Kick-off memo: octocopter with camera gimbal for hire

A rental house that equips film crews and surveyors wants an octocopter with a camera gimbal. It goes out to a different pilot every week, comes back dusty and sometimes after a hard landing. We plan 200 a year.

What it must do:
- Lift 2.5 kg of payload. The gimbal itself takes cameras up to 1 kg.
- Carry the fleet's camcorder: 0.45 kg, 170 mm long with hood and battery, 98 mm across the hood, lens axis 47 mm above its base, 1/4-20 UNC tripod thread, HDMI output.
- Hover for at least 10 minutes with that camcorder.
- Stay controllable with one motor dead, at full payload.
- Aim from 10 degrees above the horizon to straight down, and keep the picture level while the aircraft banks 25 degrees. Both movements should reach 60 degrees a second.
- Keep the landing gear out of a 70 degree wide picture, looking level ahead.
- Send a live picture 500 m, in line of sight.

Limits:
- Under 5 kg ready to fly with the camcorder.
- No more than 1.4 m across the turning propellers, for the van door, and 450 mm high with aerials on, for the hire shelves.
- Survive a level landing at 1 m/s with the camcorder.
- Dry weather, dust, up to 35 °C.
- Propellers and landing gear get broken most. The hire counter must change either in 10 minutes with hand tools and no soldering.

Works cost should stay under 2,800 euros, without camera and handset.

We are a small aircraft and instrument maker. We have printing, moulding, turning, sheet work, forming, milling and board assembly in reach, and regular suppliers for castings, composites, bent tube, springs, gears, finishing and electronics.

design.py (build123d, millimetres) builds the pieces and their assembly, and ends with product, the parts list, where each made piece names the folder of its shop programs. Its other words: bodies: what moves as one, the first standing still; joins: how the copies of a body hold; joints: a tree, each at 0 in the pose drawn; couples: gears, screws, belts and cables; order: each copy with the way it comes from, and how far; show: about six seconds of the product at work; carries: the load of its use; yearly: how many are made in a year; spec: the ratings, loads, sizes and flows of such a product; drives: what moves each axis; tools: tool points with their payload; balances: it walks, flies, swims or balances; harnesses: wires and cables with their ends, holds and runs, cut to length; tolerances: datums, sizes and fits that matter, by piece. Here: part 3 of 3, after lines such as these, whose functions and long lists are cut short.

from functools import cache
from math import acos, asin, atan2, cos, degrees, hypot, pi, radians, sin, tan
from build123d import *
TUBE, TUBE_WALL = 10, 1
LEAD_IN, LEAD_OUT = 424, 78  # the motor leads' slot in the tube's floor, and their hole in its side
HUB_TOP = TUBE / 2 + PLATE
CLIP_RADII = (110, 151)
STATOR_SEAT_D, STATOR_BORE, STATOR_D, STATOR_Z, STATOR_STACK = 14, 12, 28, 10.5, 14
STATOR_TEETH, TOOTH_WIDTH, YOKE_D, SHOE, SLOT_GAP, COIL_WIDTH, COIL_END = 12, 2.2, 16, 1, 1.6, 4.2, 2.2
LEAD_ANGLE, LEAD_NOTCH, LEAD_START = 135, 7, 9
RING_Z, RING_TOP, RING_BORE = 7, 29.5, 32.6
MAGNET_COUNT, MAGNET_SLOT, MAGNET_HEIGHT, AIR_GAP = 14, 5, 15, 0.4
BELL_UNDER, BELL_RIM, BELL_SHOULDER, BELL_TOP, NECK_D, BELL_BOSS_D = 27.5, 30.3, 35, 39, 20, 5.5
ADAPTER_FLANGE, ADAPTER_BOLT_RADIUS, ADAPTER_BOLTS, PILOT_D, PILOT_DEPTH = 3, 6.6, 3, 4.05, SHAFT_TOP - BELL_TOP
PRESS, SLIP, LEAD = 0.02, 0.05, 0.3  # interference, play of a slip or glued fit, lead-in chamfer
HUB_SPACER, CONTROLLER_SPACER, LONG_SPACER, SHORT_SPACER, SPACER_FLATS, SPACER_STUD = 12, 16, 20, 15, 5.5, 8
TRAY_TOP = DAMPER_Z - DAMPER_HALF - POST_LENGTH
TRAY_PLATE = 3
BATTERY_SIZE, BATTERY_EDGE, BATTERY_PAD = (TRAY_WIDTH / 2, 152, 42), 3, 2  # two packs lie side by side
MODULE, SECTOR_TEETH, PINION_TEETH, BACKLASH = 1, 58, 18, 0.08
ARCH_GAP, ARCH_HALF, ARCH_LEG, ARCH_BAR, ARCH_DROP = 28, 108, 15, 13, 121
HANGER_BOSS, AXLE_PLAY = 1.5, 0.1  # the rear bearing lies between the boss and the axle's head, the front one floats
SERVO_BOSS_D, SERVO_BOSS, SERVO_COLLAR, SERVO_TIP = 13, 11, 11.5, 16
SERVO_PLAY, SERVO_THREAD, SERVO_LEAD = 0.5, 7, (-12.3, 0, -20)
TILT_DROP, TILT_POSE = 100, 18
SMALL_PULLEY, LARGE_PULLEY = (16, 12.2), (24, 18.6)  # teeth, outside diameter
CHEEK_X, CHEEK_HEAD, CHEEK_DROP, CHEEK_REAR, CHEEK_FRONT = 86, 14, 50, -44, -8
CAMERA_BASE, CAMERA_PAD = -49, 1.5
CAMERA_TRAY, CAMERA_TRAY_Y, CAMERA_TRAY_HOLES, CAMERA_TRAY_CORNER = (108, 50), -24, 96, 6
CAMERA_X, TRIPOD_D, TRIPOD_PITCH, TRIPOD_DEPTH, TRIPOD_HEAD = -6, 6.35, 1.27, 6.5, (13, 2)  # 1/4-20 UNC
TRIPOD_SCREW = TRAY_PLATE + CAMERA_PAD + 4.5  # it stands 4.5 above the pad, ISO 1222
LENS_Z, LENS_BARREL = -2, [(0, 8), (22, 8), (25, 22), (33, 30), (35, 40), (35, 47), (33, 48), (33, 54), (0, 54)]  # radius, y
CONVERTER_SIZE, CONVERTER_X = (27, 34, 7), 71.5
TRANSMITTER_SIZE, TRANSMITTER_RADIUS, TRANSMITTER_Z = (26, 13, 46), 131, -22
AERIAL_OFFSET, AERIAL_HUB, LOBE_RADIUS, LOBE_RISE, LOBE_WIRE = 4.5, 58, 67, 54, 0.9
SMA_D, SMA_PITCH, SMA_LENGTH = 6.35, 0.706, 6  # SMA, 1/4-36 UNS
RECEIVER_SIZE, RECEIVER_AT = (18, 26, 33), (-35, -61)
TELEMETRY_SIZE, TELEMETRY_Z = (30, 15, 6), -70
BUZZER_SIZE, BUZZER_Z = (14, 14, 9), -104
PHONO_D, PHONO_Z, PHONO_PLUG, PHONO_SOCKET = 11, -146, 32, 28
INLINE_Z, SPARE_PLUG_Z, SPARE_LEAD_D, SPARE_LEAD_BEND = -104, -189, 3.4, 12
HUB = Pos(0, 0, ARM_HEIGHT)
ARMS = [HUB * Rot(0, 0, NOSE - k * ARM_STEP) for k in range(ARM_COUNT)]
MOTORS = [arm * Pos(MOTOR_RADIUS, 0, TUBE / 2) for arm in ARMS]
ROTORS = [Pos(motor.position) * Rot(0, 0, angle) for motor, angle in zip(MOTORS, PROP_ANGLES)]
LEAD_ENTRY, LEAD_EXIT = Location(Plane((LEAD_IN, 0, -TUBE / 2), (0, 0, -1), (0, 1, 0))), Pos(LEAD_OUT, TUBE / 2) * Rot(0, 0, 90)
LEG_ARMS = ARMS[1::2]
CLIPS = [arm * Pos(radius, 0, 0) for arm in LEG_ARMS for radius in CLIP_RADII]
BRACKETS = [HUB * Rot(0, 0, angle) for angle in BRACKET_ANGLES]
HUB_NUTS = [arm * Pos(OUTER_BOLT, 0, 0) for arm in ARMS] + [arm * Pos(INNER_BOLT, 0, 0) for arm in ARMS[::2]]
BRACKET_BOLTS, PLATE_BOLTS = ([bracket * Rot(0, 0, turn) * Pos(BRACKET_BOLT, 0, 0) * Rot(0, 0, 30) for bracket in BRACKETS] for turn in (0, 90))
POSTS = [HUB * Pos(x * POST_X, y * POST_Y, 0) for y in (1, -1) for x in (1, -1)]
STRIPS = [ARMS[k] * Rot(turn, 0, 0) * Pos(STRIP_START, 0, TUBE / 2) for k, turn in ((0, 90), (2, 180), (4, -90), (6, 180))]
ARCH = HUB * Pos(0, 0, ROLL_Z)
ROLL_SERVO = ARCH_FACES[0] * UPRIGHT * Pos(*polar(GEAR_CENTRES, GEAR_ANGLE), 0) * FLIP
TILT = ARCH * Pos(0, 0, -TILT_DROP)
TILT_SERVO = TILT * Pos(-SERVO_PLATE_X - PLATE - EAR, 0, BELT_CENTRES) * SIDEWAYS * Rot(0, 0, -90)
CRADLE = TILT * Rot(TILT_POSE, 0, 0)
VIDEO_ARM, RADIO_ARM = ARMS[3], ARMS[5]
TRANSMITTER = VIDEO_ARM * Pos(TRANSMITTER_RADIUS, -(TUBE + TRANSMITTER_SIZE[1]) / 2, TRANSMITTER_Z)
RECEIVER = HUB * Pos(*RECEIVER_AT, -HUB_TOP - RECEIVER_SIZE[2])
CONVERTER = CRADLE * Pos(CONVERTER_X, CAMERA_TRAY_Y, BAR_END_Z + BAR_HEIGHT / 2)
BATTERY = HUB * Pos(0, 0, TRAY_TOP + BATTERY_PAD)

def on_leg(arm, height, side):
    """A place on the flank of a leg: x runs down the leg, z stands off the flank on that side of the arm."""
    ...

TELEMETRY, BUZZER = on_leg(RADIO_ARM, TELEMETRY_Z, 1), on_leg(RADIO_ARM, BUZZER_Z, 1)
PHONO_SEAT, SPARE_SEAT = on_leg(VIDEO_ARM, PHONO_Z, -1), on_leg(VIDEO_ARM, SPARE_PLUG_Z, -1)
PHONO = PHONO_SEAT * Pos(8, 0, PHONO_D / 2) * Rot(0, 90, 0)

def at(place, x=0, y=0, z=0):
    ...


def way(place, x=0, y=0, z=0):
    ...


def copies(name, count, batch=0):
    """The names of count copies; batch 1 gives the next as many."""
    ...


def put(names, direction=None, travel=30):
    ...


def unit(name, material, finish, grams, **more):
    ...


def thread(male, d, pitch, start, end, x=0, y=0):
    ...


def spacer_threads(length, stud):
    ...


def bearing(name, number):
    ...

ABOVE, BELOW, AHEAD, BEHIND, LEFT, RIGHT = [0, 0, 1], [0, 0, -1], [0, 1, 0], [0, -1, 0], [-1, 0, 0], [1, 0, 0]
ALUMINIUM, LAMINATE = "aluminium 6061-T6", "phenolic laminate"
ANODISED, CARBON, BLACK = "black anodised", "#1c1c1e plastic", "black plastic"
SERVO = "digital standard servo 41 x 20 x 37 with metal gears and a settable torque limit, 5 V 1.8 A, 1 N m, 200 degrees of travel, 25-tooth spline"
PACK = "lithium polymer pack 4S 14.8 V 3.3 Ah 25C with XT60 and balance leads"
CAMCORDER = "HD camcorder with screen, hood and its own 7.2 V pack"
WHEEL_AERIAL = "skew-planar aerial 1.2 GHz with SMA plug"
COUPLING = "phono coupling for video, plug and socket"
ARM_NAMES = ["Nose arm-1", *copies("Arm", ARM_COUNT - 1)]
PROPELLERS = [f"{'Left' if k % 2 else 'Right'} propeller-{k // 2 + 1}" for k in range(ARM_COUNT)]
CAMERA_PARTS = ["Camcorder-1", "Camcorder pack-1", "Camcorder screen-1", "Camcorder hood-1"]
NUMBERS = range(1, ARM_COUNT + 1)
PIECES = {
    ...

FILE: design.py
    "Hub spacer": unit("hexagon spacer M3 x 12, tapped through", ALUMINIUM, "aluminium", 0.7, threads=[thread(False, 3, 0.5, 0, HUB_SPACER)]),

    "Controller spacer": unit("hexagon spacer M3 x 16, tapped through", ALUMINIUM, "aluminium", 0.9, threads=[thread(False, 3, 0.5, 0, CONTROLLER_SPACER)]),
    "Long spacer": unit("polyamide hexagon spacer M3 x 20 with stud", "PA6", BLACK, 0.6, threads=spacer_threads(LONG_SPACER, SPACER_STUD)),
    "Short spacer": unit("polyamide hexagon spacer M3 x 15 with stud", "PA6", BLACK, 0.45, threads=spacer_threads(SHORT_SPACER, SPACER_STUD)),
    "Tray bolt": unit("aluminium hexagon spacer M3 x 15 with stud", ALUMINIUM, ANODISED, 1.1, threads=spacer_threads(SHORT_SPACER, SPACER_STUD)),
    "Root grommet": unit("push-in cable grommet for a 7 mm hole in 1 mm sheet, bore 5.6", "TPE", "black rubber", 0.06),
    "Damper": unit("silicone isolating grommet 9 x 10 for a 6 mm hole in 2 mm plate", "silicone", "black rubber", 0.5),
    "Damper sleeve": unit("flanged grommet sleeve 4 x 5 for M3, flange 9", "brass C360", "blackened steel", 0.65),
    "Controller header": unit("pin header 2 x 10, pitch 2.54, 3 A a pin", "brass C260", BLACK, 1.1),
    "Thermal pad": unit("cure-in-place thermal pad of insulating silicone adhesive, neutral-curing (alkoxy), 2 W/mK", "silicone", "grey rubber", 0.9),
    "Heat sink": unit("extruded heat sink 16 x 28 x 15 with six fins", "aluminium 6063-T6", ANODISED, 6.5),
    "Patch aerial": unit("ceramic GPS patch aerial 25 x 25 x 4 with feed pin and adhesive back", "ceramic", "#c9b79a plastic", 9),
    "Battery": unit(PACK, "PVC", "#202226 plastic", 300),
    "Balance lead": unit(PACK, "PVC", BLACK, 1.5),
    "Balance plug": unit(PACK, "PA6", "white plastic", 0.5),
    "Battery strap": unit("hook-and-loop strap 16 x 250", "fabric", "black fabric", 3, flexible=True),
    "Servo case": unit(SERVO, "ABS", BLACK, 57),
    "Servo output": unit(SERVO, "brass C360", "brass", 3, threads=[thread(False, 3, 0.5, SERVO_TIP, SERVO_TIP - SERVO_THREAD)]),
    "Servo pulley": unit("flanged timing pulley T2.5, 16 teeth, for a 25-tooth servo spline", ALUMINIUM, ANODISED, 2),
    "Tilt belt": unit("timing belt T2.5 x 170 x 6", "TPU", "#c39a5c plastic", 1.5, flexible=True),
    "Camera screw": unit("camera screw 1/4-20 x 9, low head", "stainless steel 304", "stainless steel", 4, threads=[thread(True, TRIPOD_D, TRIPOD_PITCH, 0, -TRIPOD_SCREW)]),
    "Camcorder": unit(CAMCORDER, "ABS", "#15171c plastic", 315,
                      threads=[thread(False, TRIPOD_D, TRIPOD_PITCH, CAMERA_BASE, CAMERA_BASE + TRIPOD_DEPTH, CAMERA_X, CAMERA_TRAY_Y)]),
    "Camcorder pack": unit(CAMCORDER, "ABS", "#2a2a2c plastic", 50),
    "Camcorder screen": unit(CAMCORDER, "ABS", "#0e1426 plastic", 55),
    "Camcorder hood": unit(CAMCORDER, "ABS", BLACK, 30),
    "Video converter": unit("HDMI to composite video converter in shrink sleeve, 7 to 17 V, 0.1 A", "PVC", "#7f8aa0 plastic", 12),
    "Light strip": unit("self-adhesive LED strip 12 V 1.5 W, 300 long, with leads", "PET", "#e8a23a plastic", 7),
    "Receiver": unit("radio control receiver 2.4 GHz, 5 V 0.07 A, sum signal", "ABS", BLACK, 16),
    "Telemetry module": unit("serial telemetry radio in shrink sleeve, 5 V 0.1 A, with leads", "PVC", "#8c8c90 plastic", 5),
    "Buzzer": unit("buzzer 5 V 0.03 A, with leads", "ABS", BLACK, 3),
    "Video transmitter": unit("video transmitter 1.2 GHz, 12 V 0.3 A, with SMA socket and leads", ALUMINIUM, "nickel", 28,
                              threads=[thread(True, SMA_D, SMA_PITCH, TRANSMITTER_SIZE[2], TRANSMITTER_SIZE[2] + SMA_LENGTH, 0, TRANSMITTER_SIZE[1] / 2 - AERIAL_OFFSET)]),
    "Aerial plug": unit(WHEEL_AERIAL, "brass C360", "#d8362e plastic", 4, threads=[thread(False, SMA_D, SMA_PITCH, 0, SMA_LENGTH + 1)]),
    "Aerial stalk": unit(WHEEL_AERIAL, "copper", "white plastic", 3),
    "Aerial lobes": unit(WHEEL_AERIAL, "copper", "dark grey paint", 7),
    "Phono socket": unit(COUPLING, "brass C360", "nickel", 5),
    "Phono plug": unit(COUPLING, "PVC", "#d2a818 plastic", 4),
    "Spare plug": unit("audio branch of the video lead with its plug", "PVC", BLACK, 5),
    **{f"{name} tie": unit(f"cable tie 2.5 x {length}", "PA6", BLACK, 0.3, flexible=True)
       for name, length in (("Transmitter", 160), ("Telemetry", 140), ("Buzzer", 120), ("Phono", 100), ("Spare plug", 80), ("Strip", 80))},
}


def rotor_body(n):
    single = ("Motor bell", "Flux ring", "Motor shaft", "Grub screw", "Motor shim", "Circlip", "Propeller adapter", "Propeller washer", "Propeller nut")
    return [*[f"{name}-{n}" for name in single], PROPELLERS[n - 1], *copies("Rotor magnet", MAGNET_COUNT, n - 1),
            *copies("Adapter screw", ADAPTER_BOLTS, n - 1), *copies("Motor bearing inner ring", 2, n - 1)]


def motor_joins(n):
    return [*[[ring, f"Motor base-{n}", "press"] for ring in copies("Motor bearing outer ring", 2, n - 1)],
            *[[ring, f"Motor shaft-{n}", "press"] for ring in copies("Motor bearing inner ring", 2, n - 1)],  # a transition fit on the h6 shaft
            *[[f"{name}-{n}", f"Motor bell-{n}", "press"] for name in ("Flux ring", "Motor shaft")],
            [f"Stator coil pack-{n}", f"Motor base-{n}", "glue"], [f"Circlip-{n}", f"Motor shaft-{n}", "snap"],
            *[[magnet, f"Flux ring-{n}", "glue"] for magnet in copies("Rotor magnet", MAGNET_COUNT, n - 1)]]


def arm_steps(n):
    """A rotor, its motor, and the arm that will carry it. The shaft is pressed in until it stops in the adapter, which the anvil backs."""
    clips = [] if n % 2 else [put(f"Leg clip-{k}", way(ARMS[n - 1], x=-1), CLIP_RADII[1]) for k in (n, n - 1)]
    grommets = [put(f"{name} grommet-{n}", way(ARMS[n - 1] * seat, x=1), 10) for name, seat in (("Lead", LEAD_ENTRY), ("Root", LEAD_EXIT))]
    return [
        {"group": f"rotor {n}", "steps": [  # balanced with its adapter on, by a dab of epoxy between two magnets
            put(f"Motor bell-{n}"), put(f"Propeller adapter-{n}", ABOVE), put(copies("Adapter screw", ADAPTER_BOLTS, n - 1), ABOVE),
            put(f"Motor shaft-{n}", BELOW), put(f"Grub screw-{n}", way(ROTORS[n - 1], x=1), 20),
            put(f"Flux ring-{n}", BELOW, 35), put(copies("Rotor magnet", MAGNET_COUNT, n - 1), BELOW)]},
        {"group": f"motor {n}", "steps": [
            put(f"Motor base-{n}"), put(bearing("Motor", 2 * n - 1), ABOVE), put(f"Stator coil pack-{n}", ABOVE),
            # A tubular anvil comes up through the empty lower seat, and backs the upper inner ring as the shaft goes in.
            put(f"@rotor {n}", ABOVE, 40),
            # A flat sleeve presses on both rings of the lower bearing. The nest holds the base by its mounting holes, and an anvil backs the adapter.
            put(bearing("Motor", 2 * n), BELOW), put(f"Motor shim-{n}", BELOW), put(f"Circlip-{n}", BELOW)]},
        {"group": f"arm {n}", "steps": [put(ARM_NAMES[n - 1]), *clips, *grommets]},
    ]


MOUNT_STEPS = [
    {"group": "hanger", "steps": [put("Hanger-1"), put("Roll sector gear-1", AHEAD), put("Sector screw-1", AHEAD)]},
    *[{"group": f"tilt block {n}", "steps": [put(f"Tilt block-{n}"), put(bearing("Tilt", n), side)]} for n, side in ((1, LEFT), (2, RIGHT))],
    *[{"group": f"{name} arch", "steps": [put(f"Roll block-{n}"), put(bearing("Roll", n), side), put(f"{name.title()} arch-1", side),
                                          put(copies("Roll block screw", 2, n - 1), side)]} for n, name, side in ((1, "front", AHEAD), (2, "rear", BEHIND))],
    {"group": "cradle", "steps": [
        put("Camera tray-1"), put(copies("Cross bar", 2), way(CRADLE, z=-1)), put(copies("Camera tray screw", 4), way(CRADLE, z=1)),
        put("Camera pad-1", way(CRADLE, z=1)), put("Video converter-1", way(CRADLE, z=1)), put("Cheek-1", LEFT), put(copies("Cheek screw", 2), LEFT),
        put("Cheek-2", RIGHT), put(copies("Cheek screw", 2, 1), RIGHT), put("Tilt pulley-1", LEFT), put("Pivot hub-1", RIGHT),
        put("Cheek dowel-1", RIGHT, 20), put("Cheek dowel-2", LEFT, 20), put("Tilt belt-1", LEFT),
        put("@tilt block 1", LEFT), put("Pivot pin-1", LEFT, 40), put("Pivot washer-1", RIGHT, 20), put("Pivot nut-1", RIGHT, 20),
        put("@tilt block 2", RIGHT), put("Pivot pin-2", RIGHT, 40), put("Pivot washer-2", LEFT, 20), put("Pivot nut-2", LEFT, 20)]},
    {"group": "mount", "steps": [
        put("@front arch"), put(["Servo case-1", "Servo output-1"], AHEAD, 45), put(copies("Servo screw", 4), BEHIND, 40), put(copies("Servo nut", 4), AHEAD),
        put(copies("Arch spacer", 4), BEHIND, 40), put("@cradle", BEHIND, 60), put(copies("Arch screw", 8), AHEAD, 45),
        put("Servo plate-1", BEHIND, 40), put("Side web-1", BEHIND, 40), put("@rear arch", BEHIND, 50), put(copies("Arch screw", 8, 1), BEHIND),
        put(["Servo case-2", "Servo output-2"], LEFT), put(copies("Servo screw", 4, 1), LEFT, 45), put(copies("Servo nut", 4, 1), RIGHT),
        put("Servo pulley-1", RIGHT), put("Output screw-1", RIGHT),
        {"put": ["@hanger"], "path": [[0, HANGER_BOSS, 0], [0, 0, 45]]}, put("Roll axle-1", BEHIND, 50),
        put("Roll pinion-1", AHEAD), put("Pinion washer-1", AHEAD), put("Pinion screw-1", AHEAD),
        put("Battery tray-1", ABOVE), put(copies("Hanger screw", 4), ABOVE), put("Battery pad-1", ABOVE)]},
]

ORDER = [
    *[step for n in NUMBERS for step in arm_steps(n)],
    *MOUNT_STEPS,
    {"group": "power", "steps": [put("Distributor board-1"), put(copies("Controller header", 8), ABOVE), put(copies("Controller board", 8), ABOVE),
                                 put(copies("Thermal pad", 8), ABOVE), put(copies("Heat sink", 8), ABOVE)]},
    {"group": "satellite", "steps": [put("Satellite board-1"), put("Patch aerial-1", ABOVE)]},
    *[{"group": f"bracket {n}", "steps": [put(f"Dome bracket-{n}"), put(f"Dome insert-{n}", way(place, x=1), 15)]} for n, place in enumerate(BRACKETS, 1)],
    {"group": "top plate", "steps": [put("Hub plate-2"), put(copies("Plate screw", 4), BELOW),
                                     put(copies("Spacer washer", 4, 1), ABOVE), put(copies("Controller spacer", 4, 1), ABOVE)]},
    put("Hub plate-1"), put(copies("Damper", 4), BELOW), put(copies("Damper sleeve", 4), ABOVE), put(copies("Damper sleeve", 4, 1), BELOW),
    # The lower plate lies on a flat jig, which backs the screws' heads and carries the arms' tips. The screws locate all that follows.
    put(copies("Hub screw", len(HUB_NUTS + BRACKET_BOLTS)) + copies("Spacer screw", 4), BELOW),
    *[put(f"@arm {n}", ABOVE, 40) for n in NUMBERS], *[put(f"@bracket {n}", ABOVE) for n in range(1, 5)],
    put(copies("Damper screw", 4), ABOVE), put("@top plate", ABOVE, 40), put(copies("Hub nut", len(HUB_NUTS)), ABOVE), put(copies("Hub spacer", 4), ABOVE),
    put(copies("Spacer washer", 4), ABOVE), put(copies("Controller spacer", 4), ABOVE),
    *[step for n in NUMBERS for step in (put(f"@motor {n}", ABOVE), put(copies("Motor screw", 2, n - 1), BELOW))],
    put(copies("Leg", 4), BELOW),
    *[put(copies(name, 2, k), way(place, y=side), 25) for k, place in enumerate(LEG_ARMS) for name, side in (("Clip screw", -1), ("Clip nut", 1))],
    *[put(f"Light strip-{k + 1}", way(place, z=1), 15) for k, place in enumerate(STRIPS)],
    put("Receiver-1", BELOW), put(["Telemetry module-1", "Buzzer-1"], way(BUZZER, z=1)), put("Video transmitter-1", way(VIDEO_ARM, y=-1)),
    put(["Phono socket-1", "Phono plug-1"], way(PHONO_SEAT, z=1)), put("Spare plug-1", way(SPARE_SEAT, z=1)),
    {"put": ["Telemetry tie-1", "Buzzer tie-1", "Phono tie-1", "Spare plug tie-1", *copies("Transmitter tie", 2), *copies("Strip tie", 2)], "in_place": "tied"},
    put("@power", ABOVE, 60), put(copies("Controller screw", 8), ABOVE),
    put(copies("Long spacer", 4), ABOVE), put("Flight board-1", ABOVE), put(copies("Short spacer", 4), ABOVE),
    put("Navigation board-1", ABOVE), put(copies("Short spacer", 4, 1), ABOVE),
    put("@satellite", ABOVE), put(copies("Stack screw", 4), ABOVE),
    put(copies("Tray post", 4), BELOW), put("@mount", BELOW, 220), put(copies("Tray bolt", 4), BELOW),
    put(CAMERA_PARTS, way(CRADLE, y=-1), 160), put("Camera screw-1", way(CRADLE, z=-1)),
    *[put([f"Battery-{n}", f"Balance lead-{n}", f"Balance plug-{n}"], AHEAD, 190) for n in (1, 2)], {"put": copies("Battery strap", 2), "in_place": "wound"},
    put("Dome-1", ABOVE, 100), *[put(f"Dome screw-{k + 1}", way(place, x=1), 15) for k, place in enumerate(BRACKETS)],
    put(["Aerial plug-1", "Aerial stalk-1", "Aerial lobes-1"], ABOVE, 90),
    put(PROPELLERS, ABOVE), put(copies("Propeller washer", 8), ABOVE), put(copies("Propeller nut", 8), ABOVE),
]

# Wiring
# VBAT 14.8 V (12 to 16.8): two packs in parallel, each by its own XT60 and AWG10 pair to the distributor. Together they give 24 A in a hover,
# The motors' feed has no fuse, which would drop the aircraft: each controller limits its current and its temperature, and the buzzer warns of a low pack.
# Four step-down converters have a fuse each: +5V 0.3 A (boards and receiver only), SERVO_5V 2.7 A (both servos at their peak; telemetry and buzzer as LEG_5V,
# behind 0.35 A), LIGHT_12V 0.5 A (four strips, switched in their return) and VIDEO_12V 0.4 A (transmitter, converter). +3V3 is made on each board that needs it.
# Each motor has its own sensorless controller board, on the I2C bus, and three AWG18 leads inside its arm.
# The flight board carries a three-axis gyro with accelerometer and a barometer, and pulses each servo by a three-wire lead.
# The navigation board carries the compass, and reads the satellite board by a four-wire lead.
PACK_AMPS, PHASE_AMPS, SERVO_AMPS = 50, 16, 1.8
TAIL_GAP = -66  # leads rise between two controllers, over the tail arm


def route(place, *points):
    return [at(place, *point) for point in points]


def end(on, by, place, point, out, row=(0, 1, 0), **more):
    return {"on": on, "by": by, "at": at(place, *point), "out": way(place, *out), "row": way(place, *row), **more}


def socket(board, ref, **more):
    return {"board": f"{board} board-1", "ref": ref, **more}


def tie(to, place, point, along):
    return {"tie": to, "at": at(place, *point), "along": way(place, *along)}


def stuck(by, on, place, point, along):
    return {"by": by, "on": on, "at": at(place, *point), "along": way(place, *along)}


def tray_tie(side):
    """Under a rear arm of the battery tray."""
    return tie("Battery tray-1", HUB, (42 * side, -39, TRAY_TOP - TRAY_PLATE - 1.3), (0.95 * side, -0.32, 0))


def spoke_tie(arm):
    """Under the root of an arm."""
    return tie("Hub plate-1", arm, (44, 0, -14.2), RIGHT)


def wires(first, second, size, *rows):
    """Pin to like pin; a row is a net, its colour and its amps."""
    return [[net, f"{first}.{pin}", f"{second}.{pin}", f"{size} {colour}", amps] for pin, (net, colour, amps) in enumerate(rows, 1)]


def motor_leads(n):
    """A dab of silicone holds the leads in each grommet. Grey and blue change places for the anticlockwise rotors."""
    arm, first, second = ARMS[n - 1], f"Lead grommet-{n}", f"Root grommet-{n}"
    pads = (1, 2, 3) if n % 2 else (2, 1, 3)
    return {"name": f"Motor {n}", "after": "@power",
            "ends": {"motor": end(f"Stator coil pack-{n}", "lead", MOTORS[n - 1] * Rot(0, 0, LEAD_ANGLE), (12, 0, STATOR_Z - COIL_END), (0.4, 0, -0.9)),
                     "pads": {"board": f"Controller board-{n}", "ref": "J2", "out": BELOW}},
            "holds": {"in": stuck("glue", first, arm, (LEAD_IN, 0, -4), (-0.85, 0, 0.53)), "out": stuck("glue", second, arm, (LEAD_OUT - 0.3, 5.5, 0), (-0.3, 1, 0))},
            "runs": [{"via": ["motor", 43, *route(arm, (LEAD_IN + 14, 8.5, -4), (LEAD_IN + 8, 3, -9)), "in"], "cover": "sleeve"},
                     ["in", 352, *route(arm, (LEAD_IN - 14, 0, 0), (LEAD_OUT + 6, -1, 0)), "out"],
                     ["out", 60, *route(arm, (62, 15, 0), (54, 20, 6), (61, 25, 13)), "pads"]],
            "wires": [["ABC"[pad - 1], f"motor.{pin}", f"pads.{pad}", f"AWG18 silicone {colour}", PHASE_AMPS]
                      for pin, (pad, colour) in enumerate(zip(pads, ("grey", "blue", "black")), 1)]}


def light_lead(k, side):
    return {"name": f"Light {k + 1}", "after": "@power",
            "ends": {"strip": end(f"Light strip-{k + 1}", "lead", STRIPS[k], (0, 0, 0.8), (-1, 0, 0.3)), "plug": socket("Distributor", f"J{k + 12}")},
            "runs": [["strip", 103, *route(ARMS[2 * k], (96, 8.5 * side, -2), (80, 9 * side, -2), (57, 11 * side, 5), (69, 7 * side, 16), (66, side, 23)), "plug"]],
            "wires": wires("plug", "strip", "AWG26 silicone", ("LIGHT_12V", "red", 0.13), ("LIGHT_RETURN", "black", 0.13))}


def servo_lead(name, n, place, ref, holds, run):
    return {"name": f"{name.title()} servo", "after": "Tray bolt-4", "holds": holds, "runs": [{"via": ["servo", *run, "plug"], "cover": "twisted"}],
            "ends": {"servo": end(f"Servo case-{n}", "lead", place, SERVO_LEAD, (-1, 0, 0)), "plug": socket("Flight", ref, keyed=f"flag marked {name.lower()}")},
            "wires": wires("plug", "servo", "AWG26 silicone", ("GND", "brown", SERVO_AMPS), ("SERVO_5V", "red", SERVO_AMPS), (name, "orange", 0.01))}


def board_link(name, after, first, second, run, size, *rows):
    return {"name": name, "after": after, "ends": {"a": first, "b": second}, "runs": [["a", *run, "b"]], "wires": wires("a", "b", size, *rows)}


def inline_plug(side, mates):
    """On the right rear leg, where the camera mount's lead parts from the airframe's."""
    seat = on_leg(VIDEO_ARM, INLINE_Z, 1)
    return {"by": "JST XH 2", "at": at(seat, z=4), "out": way(seat, x=side), "row": way(seat, y=1), "mates": mates}


def video_wires(unit_end, phono):
    """Supply from the inline plug and picture from a half of the phono coupling."""
    return [*wires("inline", unit_end, "AWG28 silicone", ("VIDEO_12V", "red", 0.1), ("GND", "black", 0.1)),
            *[[net, f"{phono}.{pin}", f"{unit_end}.{pin + 2}", f"AWG28 silicone {colour}", 0.01] for pin, net, colour in ((1, "VIDEO", "white"), (2, "GND", "black"))]]


def pack_plug(side, out, mates):
    return {"by": "XT60", "at": at(HUB, 55 * side, 130, -77), "out": out, "row": BELOW, "amps": 60, "mm2": 6, "mates": mates}


def pack_leads(n, side, holds, run):
    """From the distributor to a plug, and from that plug's mate to pack n. The two packs' pairs lie apart, to stay cool."""
    main, pack = f"Main lead {n}", f"Pack lead {n}"
    return [{"name": main, "after": "@power", "holds": holds, "wires": wires("plug", "pads", "AWG10 silicone", *POLES),
             "ends": {"pads": socket("Distributor", f"J{8 + n}", out=BELOW), "plug": pack_plug(side, AHEAD, f"{pack}.plug")},
             "runs": [["pads", *run, *route(HUB, (20 * side, 156, -56), (44 * side, 160, -74)), "plug"]]},
            {"name": pack, "after": "Battery strap-2", "runs": [["pack", 68, "plug"]], "wires": wires("pack", "plug", "AWG10 silicone", *POLES),
             "ends": {"pack": end(f"Battery-{n}", "lead", BATTERY, (14 * side, BATTERY_SIZE[1] / 2, 14), (0.6 * side, 0.8, 0), BELOW),
                      "plug": pack_plug(side, BEHIND, f"{main}.plug")}}]


POLES = ("VBAT", "red", PACK_AMPS), ("GND", "black", PACK_AMPS)
HARNESSES = [
    *[motor_leads(n) for n in NUMBERS],
    *[light_lead(k, side) for k, side in enumerate((-1, -1, 1, -1))],
    *pack_leads(1, 1, {"spoke": spoke_tie(ARMS[0]), "nose": tie("Nose arm-1", HUB, (0, 100, -10.4), AHEAD)},
                [74, *route(HUB, (1, 7, -6), (2, 24, -15)), "spoke", 58, "nose", 130, at(HUB, 4, 130, -28)]),
    *pack_leads(2, -1, {"spoke": spoke_tie(ARMS[-1]), "nose": tie("Nose arm-1", HUB, (-11, 106, -7), AHEAD)},
                [81, *route(HUB, (-2, -4, -8), (-15, 13, -16)), "spoke", 94, *route(HUB, (-38, 52, -17), (-20, 80, -15)), "nose", 130, at(HUB, -12, 134, -26)]),
    board_link("Power link", "Flight board-1", socket("Distributor", "J11"), socket("Flight", "J1"), [40, *route(HUB, (-8, 35, 37), (-8, 43, 42))], "AWG26 silicone",
               ("VOLTS", "violet", 0.01), ("GND", "black", 1.5), ("+5V", "red", 0.3), ("GND", "black", 1.5), *[("SERVO_5V", "orange", 1.35)] * 2,
               ("SDA", "blue", 0.01), ("SCL", "yellow", 0.01), ("LIGHT", "white", 0.01)),
    board_link("Navigation link", "Navigation board-1", socket("Flight", "J2"), socket("Navigation", "J1"), [32, at(HUB, 10, 40, 53)], "AWG28",
               ("+5V", "red", 0.15), ("GND", "black", 0.15), ("MOSI", "blue", 0.01), ("MISO", "green", 0.01), ("SCK", "yellow", 0.01), ("SELECT", "white", 0.01)),
    board_link("Satellite link", "@satellite", socket("Navigation", "J2"), socket("Satellite", "J1"), [32, at(HUB, 0, -40, 69)], "AWG28",
               ("+5V", "red", 0.07), ("GND", "black", 0.07), ("GPS_TX", "green", 0.01), ("GPS_RX", "yellow", 0.01)),
    servo_lead("ROLL", 1, ROLL_SERVO, "J5", {"tray": tray_tie(1), "post": tie("Tray post-3", POSTS[2], (0, -4.3, -42), ABOVE)},
               [85, *route(ARCH, (13, -5, -5), (11, -10, 10), (16, -26, 16)), "tray", 58, at(HUB, 62, -54, -70), "post", 147,
                *route(HUB, (55, -56, -17), (22, -54, -11), (14, -57, 4), (6, TAIL_GAP, 17), (7, TAIL_GAP, 32))]),
    servo_lead("TILT", 2, TILT_SERVO, "J3", {"arch": tie("Rear arch-1", ARCH, (-42, 1.3 - ARCH_GAP / 2, 0), RIGHT), "tray": tray_tie(-1),
                                             "receiver": stuck("tape", "Receiver-1", RECEIVER, (0, -RECEIVER_SIZE[1] / 2 - 1.3, 8), (0.8, 0, 0.6))},
               [103, *route(ARCH, (-115, 0, -12), (-95, 0, -9), (-68, -4, -11)), "arch", 80, *route(ARCH, (-22, -10, 9), (-14, -20, 13), (-20, -31, 17)), "tray", 85,
                *route(HUB, (-60, -55, -70), (-56, -72, -52)), "receiver", 115,
                *route(HUB, (-18, -70, -16), (-13, -57, 0), (-6, TAIL_GAP, 17), (-7, TAIL_GAP, 32))]),
    board_link("Receiver lead", "Flight board-1", socket("Flight", "J4"),
               end("Receiver-1", "Dupont 3", RECEIVER, (RECEIVER_SIZE[0] / 2, -6, 24), RIGHT),
               [127, *route(HUB, (0, TAIL_GAP - 2, 34), (3, TAIL_GAP - 4, 18), (12, -57, 0), (6, -67, -14))], "AWG26 silicone",
               ("GND", "brown", 0.07), ("+5V", "red", 0.07), ("PPM", "orange", 0.01)),
    {"name": "Receiver aerial", "after": "Tray bolt-4",
     "ends": {"receiver": end("Receiver-1", "lead", RECEIVER, (0, -6, 0), BELOW), "tip": {"by": "open", "at": at(HUB, -104, -77, -50), "out": [0.75, 0.6, -0.28]}},
     "holds": {"post": tie("Tray post-4", POSTS[3], (0, -3.7, TRAY_TOP + 4), (-0.95, 0, 0.3))},
     "runs": [["receiver", 60, at(HUB, -45, -58, -64), "post", 47, "tip"]], "cables": [{"kind": "coax", "d": 1.1, "from": "receiver", "to": "tip"}]},
    {"name": "Telemetry and buzzer", "after": "Flight board-1",
     "ends": {"radio": end("Telemetry module-1", "lead", TELEMETRY, (-TELEMETRY_SIZE[0] / 2, 0, 3), LEFT), "data": socket("Flight", "J6"),
              "buzzer": end("Buzzer-1", "lead", BUZZER, (-BUZZER_SIZE[0] / 2, 0, 6), LEFT), "beep": socket("Flight", "J7", keyed="flag marked buzzer")},
     "holds": {"leg": tie("Leg-3", RADIO_ARM, (123, 6.6, -25), (-0.5, 0, 0.87)), "rim": stuck("tape", "Hub plate-1", RADIO_ARM, (80, -2, -HUB_TOP - 1.6), (-0.9, -0.4, 0)),
               "fork": {"at": at(RADIO_ARM, 57, 0, 45), "along": [0, 0.7, 0.7]}},
     "runs": [{"via": ["leg", 55, at(RADIO_ARM, 112, 12, -19), "rim", 90, *route(RADIO_ARM, (57, -12, -6), (62, -3, 22)), "fork"], "cover": "sleeve"},
              ["radio", 47, "leg"], ["fork", 39, "data"],
              ["buzzer", 98, *route(RADIO_ARM, (168, 16, -70), (145, 13, -45)), "leg"], ["fork", 50, "beep"]],
     "wires": [*wires("data", "radio", "AWG28", ("LEG_5V", "red", 0.1), ("GND", "black", 0.1), ("DOWNLINK", "grey", 0.01), ("UPLINK", "white", 0.01)),
               *wires("beep", "buzzer", "AWG28", ("LEG_5V", "red", 0.03), ("BUZZER", "black", 0.03))]},
    {"name": "Video", "after": "Tray bolt-4",
     "ends": {"sender": end("Video transmitter-1", "JST PH 4", TRANSMITTER, (0, -1, 0), BELOW, RIGHT),
              "power": socket("Distributor", "J16", keyed="flag marked video"),
              "socket": end("Phono socket-1", "mould", PHONO, (0, 0, -PHONO_SOCKET), BELOW), "inline": inline_plug(-1, "Converter lead.inline")},
     "holds": {"high": tie("Leg-2", on_leg(VIDEO_ARM, -57, -1), (0, 0, 1.5), RIGHT), "arm": stuck("tape", "Arm-3", VIDEO_ARM, (100, 0, TUBE / 2 + 1.8), BEHIND)},
     "runs": [["sender", 55, at(VIDEO_ARM, 138, -22, -45), "high", 85, "socket"],
              {"via": ["sender", 138, *route(VIDEO_ARM, (118, -10, -44), (105, 12, -45), (104, 27, -20), (102, 24, 6)), "arm"], "cover": "red sleeve"},
              ["arm", 100, *route(VIDEO_ARM, (95, -14, 1), (75, -14, -1), (57, -12, 5), (69, -7, 16), (66, -1, 23)), "power"],
              ["high", 54, *route(VIDEO_ARM, (159, 0, -68), (165, 8, -77)), "inline"]],
     "wires": [*wires("power", "sender", "AWG26 silicone", ("VIDEO_12V", "red", 0.4), ("GND", "black", 0.4)), *video_wires("sender", "socket")]},
    {"name": "Converter lead", "after": "Tray bolt-4",
     "ends": {"inline": inline_plug(1, "Video.inline"), "plug": end("Phono plug-1", "mould", PHONO, (0, 0, PHONO_PLUG), ABOVE),
              "converter": end("Video converter-1", "JST GH 4", CONVERTER, (0, -CONVERTER_SIZE[1] / 2, 3.5), BEHIND, RIGHT)},
     "holds": {"low": tie("Leg-2", on_leg(VIDEO_ARM, -160, 1), (0, 0, 1.5), RIGHT), "cheek": tie("Cheek-2", CRADLE, (CHEEK_X - 1.3, -26, -24), (0, 0.5, 0.87))},
     "runs": [["inline", 76, "low", 100, *route(VIDEO_ARM, (232, 7, -197), (241, -4, -204), (232, -12, -199)), "plug"],
              {"via": ["converter", 55, *route(CRADLE, (76, -56, -40), (83, -40, -39)), "cheek", 230,
                       *route(HUB, (80, -24, -190), (92, -62, -168), (116, -108, -128)), "low"], "cover": "twisted"}],
     "wires": video_wires("converter", "plug")},
    {"name": "Camera lead", "after": "Camera screw-1",
     "ends": {"camera": end("Camcorder-1", "HDMI", CRADLE, (41, -56, -10), RIGHT, ABOVE, exit=way(CRADLE, y=1)),
              "converter": end("Video converter-1", "lead", CONVERTER, (0, CONVERTER_SIZE[1] / 2, 3.5), AHEAD, RIGHT)},
     "runs": [["camera", 120, *route(CRADLE, (60, -10, -6), (66, 20, -20)), "converter"]],
     "cables": [{"kind": "black HDMI cable", "d": 3, "from": "camera", "to": "converter", "amps": 0.05}]},
]

MOTOR_TORQUE, MOTOR_PEAK, MOTOR_RPM = 0.25, 0.31, 11400
SERVO_TORQUE, SERVO_STALL, SERVO_SPEED, EFFICIENCY = 0.3, 1, 60 / 0.19, 0.95
BELT_LIMIT = 0.4  # the tilt servo's torque is set to this, to spare the belt
ROLL_RATIO, TILT_RATIO = SECTOR_TEETH / PINION_TEETH, LARGE_PULLEY[0] / SMALL_PULLEY[0]


def hover(turns, **gimbal):
    return {"move": {**{f"rotor {n}": (-1) ** n * 360 * turns for n in NUMBERS}, **gimbal}, "seconds": 1.3, "steady": True}


product = {
    "name": "Octocopter with two-axis camera mount",
    "yearly": 200,
    "pieces": PIECES,
    "bodies": {
        "frame": ["Hub plate-1"],
        **{f"rotor {n}": rotor_body(n) for n in NUMBERS},
        "arch": ["Front arch-1", "Rear arch-1", "Servo plate-1", "Side web-1", "Tilt belt-1", *copies("Arch spacer", 4), *copies("Arch screw", 16),
                 *copies("Roll block screw", 4), *copies("Servo screw", 8), *copies("Servo nut", 8),
                 *[copy for name in ("Roll block", "Roll bearing outer ring", "Tilt block", "Tilt bearing outer ring", "Servo case") for copy in copies(name, 2)]],
        "roll pinion": ["Servo output-1", "Roll pinion-1", "Pinion washer-1", "Pinion screw-1"],
        "servo pulley": ["Servo output-2", "Servo pulley-1", "Output screw-1"],
        "cradle": ["Camera tray-1", "Camera pad-1", "Camera screw-1", "Tilt pulley-1", "Pivot hub-1", "Video converter-1", *CAMERA_PARTS,
                   *copies("Cheek screw", 4), *copies("Camera tray screw", 4),
                   *[copy for name in ("Cheek", "Cheek dowel", "Cross bar", "Pivot pin", "Pivot washer", "Pivot nut", "Tilt bearing inner ring") for copy in copies(name, 2)]],
    },
    "joins": [
        *[join for n in NUMBERS for join in motor_joins(n)],
        *[[f"Controller header-{n}", board, "solder"] for n in NUMBERS for board in ("Distributor board-1", f"Controller board-{n}")],
        *[[f"Thermal pad-{n}", f"{name}-{n}", "glue"] for n in NUMBERS for name in ("Controller board", "Heat sink")],
        *[[f"Leg clip-{k + 1}", ARM_NAMES[k // 2 * 2 + 1], "clamp"] for k in range(len(CLIPS))],
        *[[f"{kind} grommet-{n}", name, "snap"] for n, name in enumerate(ARM_NAMES, 1) for kind in ("Lead", "Root")],
        *[[f"Dome insert-{n}", f"Dome bracket-{n}", "press"] for n in range(1, 5)],  # knurled inserts, melted in
        *[[f"Light strip-{k + 1}", name, "glue"] for k, name in enumerate(ARM_NAMES[::2])],
        *[[f"{name} bearing outer ring-{n}", f"{name} block-{n}", "press"] for name in ("Roll", "Tilt") for n in (1, 2)],
        *[[f"Tilt bearing inner ring-{n}", f"Pivot pin-{n}", "press"] for n in (1, 2)],  # a push fit that the pivot nut clamps
        *[[damper, "Hub plate-1", "snap"] for damper in copies("Damper", 4)],
        ["Cheek dowel-1", "Tilt pulley-1", "press"], ["Cheek dowel-2", "Pivot hub-1", "press"],
        ["Battery pad-1", "Battery tray-1", "glue"], ["Camera pad-1", "Camera tray-1", "glue"],
        *[["Patch aerial-1", "Satellite board-1", how] for how in ("glue", "solder")],  # its pin is soldered under the board
        ["Receiver-1", "Hub plate-1", "glue"], *[["Video converter-1", name, "glue"] for name in copies("Cross bar", 2)],  # by foam tape
        *[[strap, held, "tie"] for strap in copies("Battery strap", 2) for held in (*copies("Battery", 2), "Battery tray-1")],
        *[[f"Strip tie-{k + 1}", held, "tie"] for k in (0, 1) for held in (f"Light strip-{2 * k + 1}", ARM_NAMES[4 * k])],
        *[[tie, held, "tie"] for tie in copies("Transmitter tie", 2) for held in ("Video transmitter-1", "Arm-3")],
        *[[f"{name} tie-1", held, "tie"] for name, pair in (("Telemetry", ("Telemetry module-1", "Leg-3")), ("Buzzer", ("Buzzer-1", "Leg-3")),
                                                            ("Phono", ("Phono socket-1", "Leg-2")), ("Spare plug", ("Spare plug-1", "Leg-2"))) for held in pair],
    ],
    "joints": [
        *[{"name": f"rotor {n}", "type": "hinge", "on": "frame", "moves": f"rotor {n}", "at": at(MOTORS[n - 1], z=STATOR_Z), "axis": ABOVE} for n in NUMBERS],
        {"name": "roll", "type": "hinge", "on": "frame", "moves": "arch", "at": at(ARCH), "axis": AHEAD, "range": [-30, 30]},
        {"name": "tilt", "type": "hinge", "on": "arch", "moves": "cradle", "at": at(TILT), "axis": RIGHT, "range": [-90 - TILT_POSE, 20 - TILT_POSE]},
        {"name": "roll servo", "type": "hinge", "on": "arch", "moves": "roll pinion", "at": at(ROLL_SERVO, z=SERVO_BOSS), "axis": AHEAD},
        {"name": "tilt servo", "type": "hinge", "on": "arch", "moves": "servo pulley", "at": at(TILT_SERVO, z=SERVO_BOSS), "axis": RIGHT},
    ],
    "couples": [
        {"follows": "roll servo", "drive": "roll", "ratio": ROLL_RATIO, "between": ["Roll pinion-1", "Roll sector gear-1"]},
        {"follows": "tilt servo", "drive": "tilt", "ratio": TILT_RATIO, "between": ["Servo pulley-1", "Tilt pulley-1"], "belt": "Tilt belt-1"},
    ],
    "drives": [
        *[{"joint": f"rotor {n}", "by": [f"Stator coil pack-{n}", f"Rotor magnet-{MAGNET_COUNT * n}"],
           "rated": MOTOR_TORQUE, "peak": MOTOR_PEAK, "speed": 6 * MOTOR_RPM} for n in NUMBERS],
        *[{"joint": name, "by": [f"Servo case-{n}", f"Servo output-{n}"], "speed": SERVO_SPEED / ratio,
           "rated": SERVO_TORQUE * ratio * EFFICIENCY, "peak": peak * ratio * EFFICIENCY}
          for n, name, ratio, peak in ((1, "roll", ROLL_RATIO, SERVO_STALL), (2, "tilt", TILT_RATIO, BELT_LIMIT))],
    ],
    # The mount is rated for 1 kg, of which the camcorder takes 0.45; the airframe lifts 2.5 kg.
    "tools": [{"on": "Camera tray-1", "at": at(CRADLE, 0, 0, LENS_Z), "payload_kg": 0.55}],
    "carries": [{"on": copies("Tray post", 4), "newtons": 25}],
    # It flies. The flight board holds the mount level on the ground, under 2 m of height, on a lost link and on a low pack, so that the feet land first.
    "balances": True,
    # The flux ring's press fit on the bell
    "tolerances": {"Motor bell": {"features": [{"at": [RING_BORE / 2 + PRESS, 0, BELL_UNDER], "size": "js7"}]},
                   "Flux ring": {"features": [{"at": [RING_BORE / 2, 0, BELL_UNDER - RING_Z], "size": "JS7"}]}},
    "order": ORDER,
    "harnesses": HARNESSES,
    "show": [hover(3, tilt=-50, roll=0), hover(6, tilt=-50, roll=25), hover(9, tilt=-50, roll=-25),
             hover(12, tilt=-90 - TILT_POSE, roll=0), hover(15, tilt=-TILT_POSE, roll=0)],
    "spec": {"grams": 3600,
             "volts": 14.8, "mates": [["Camera screw-1", "1/4-20"]]},
}
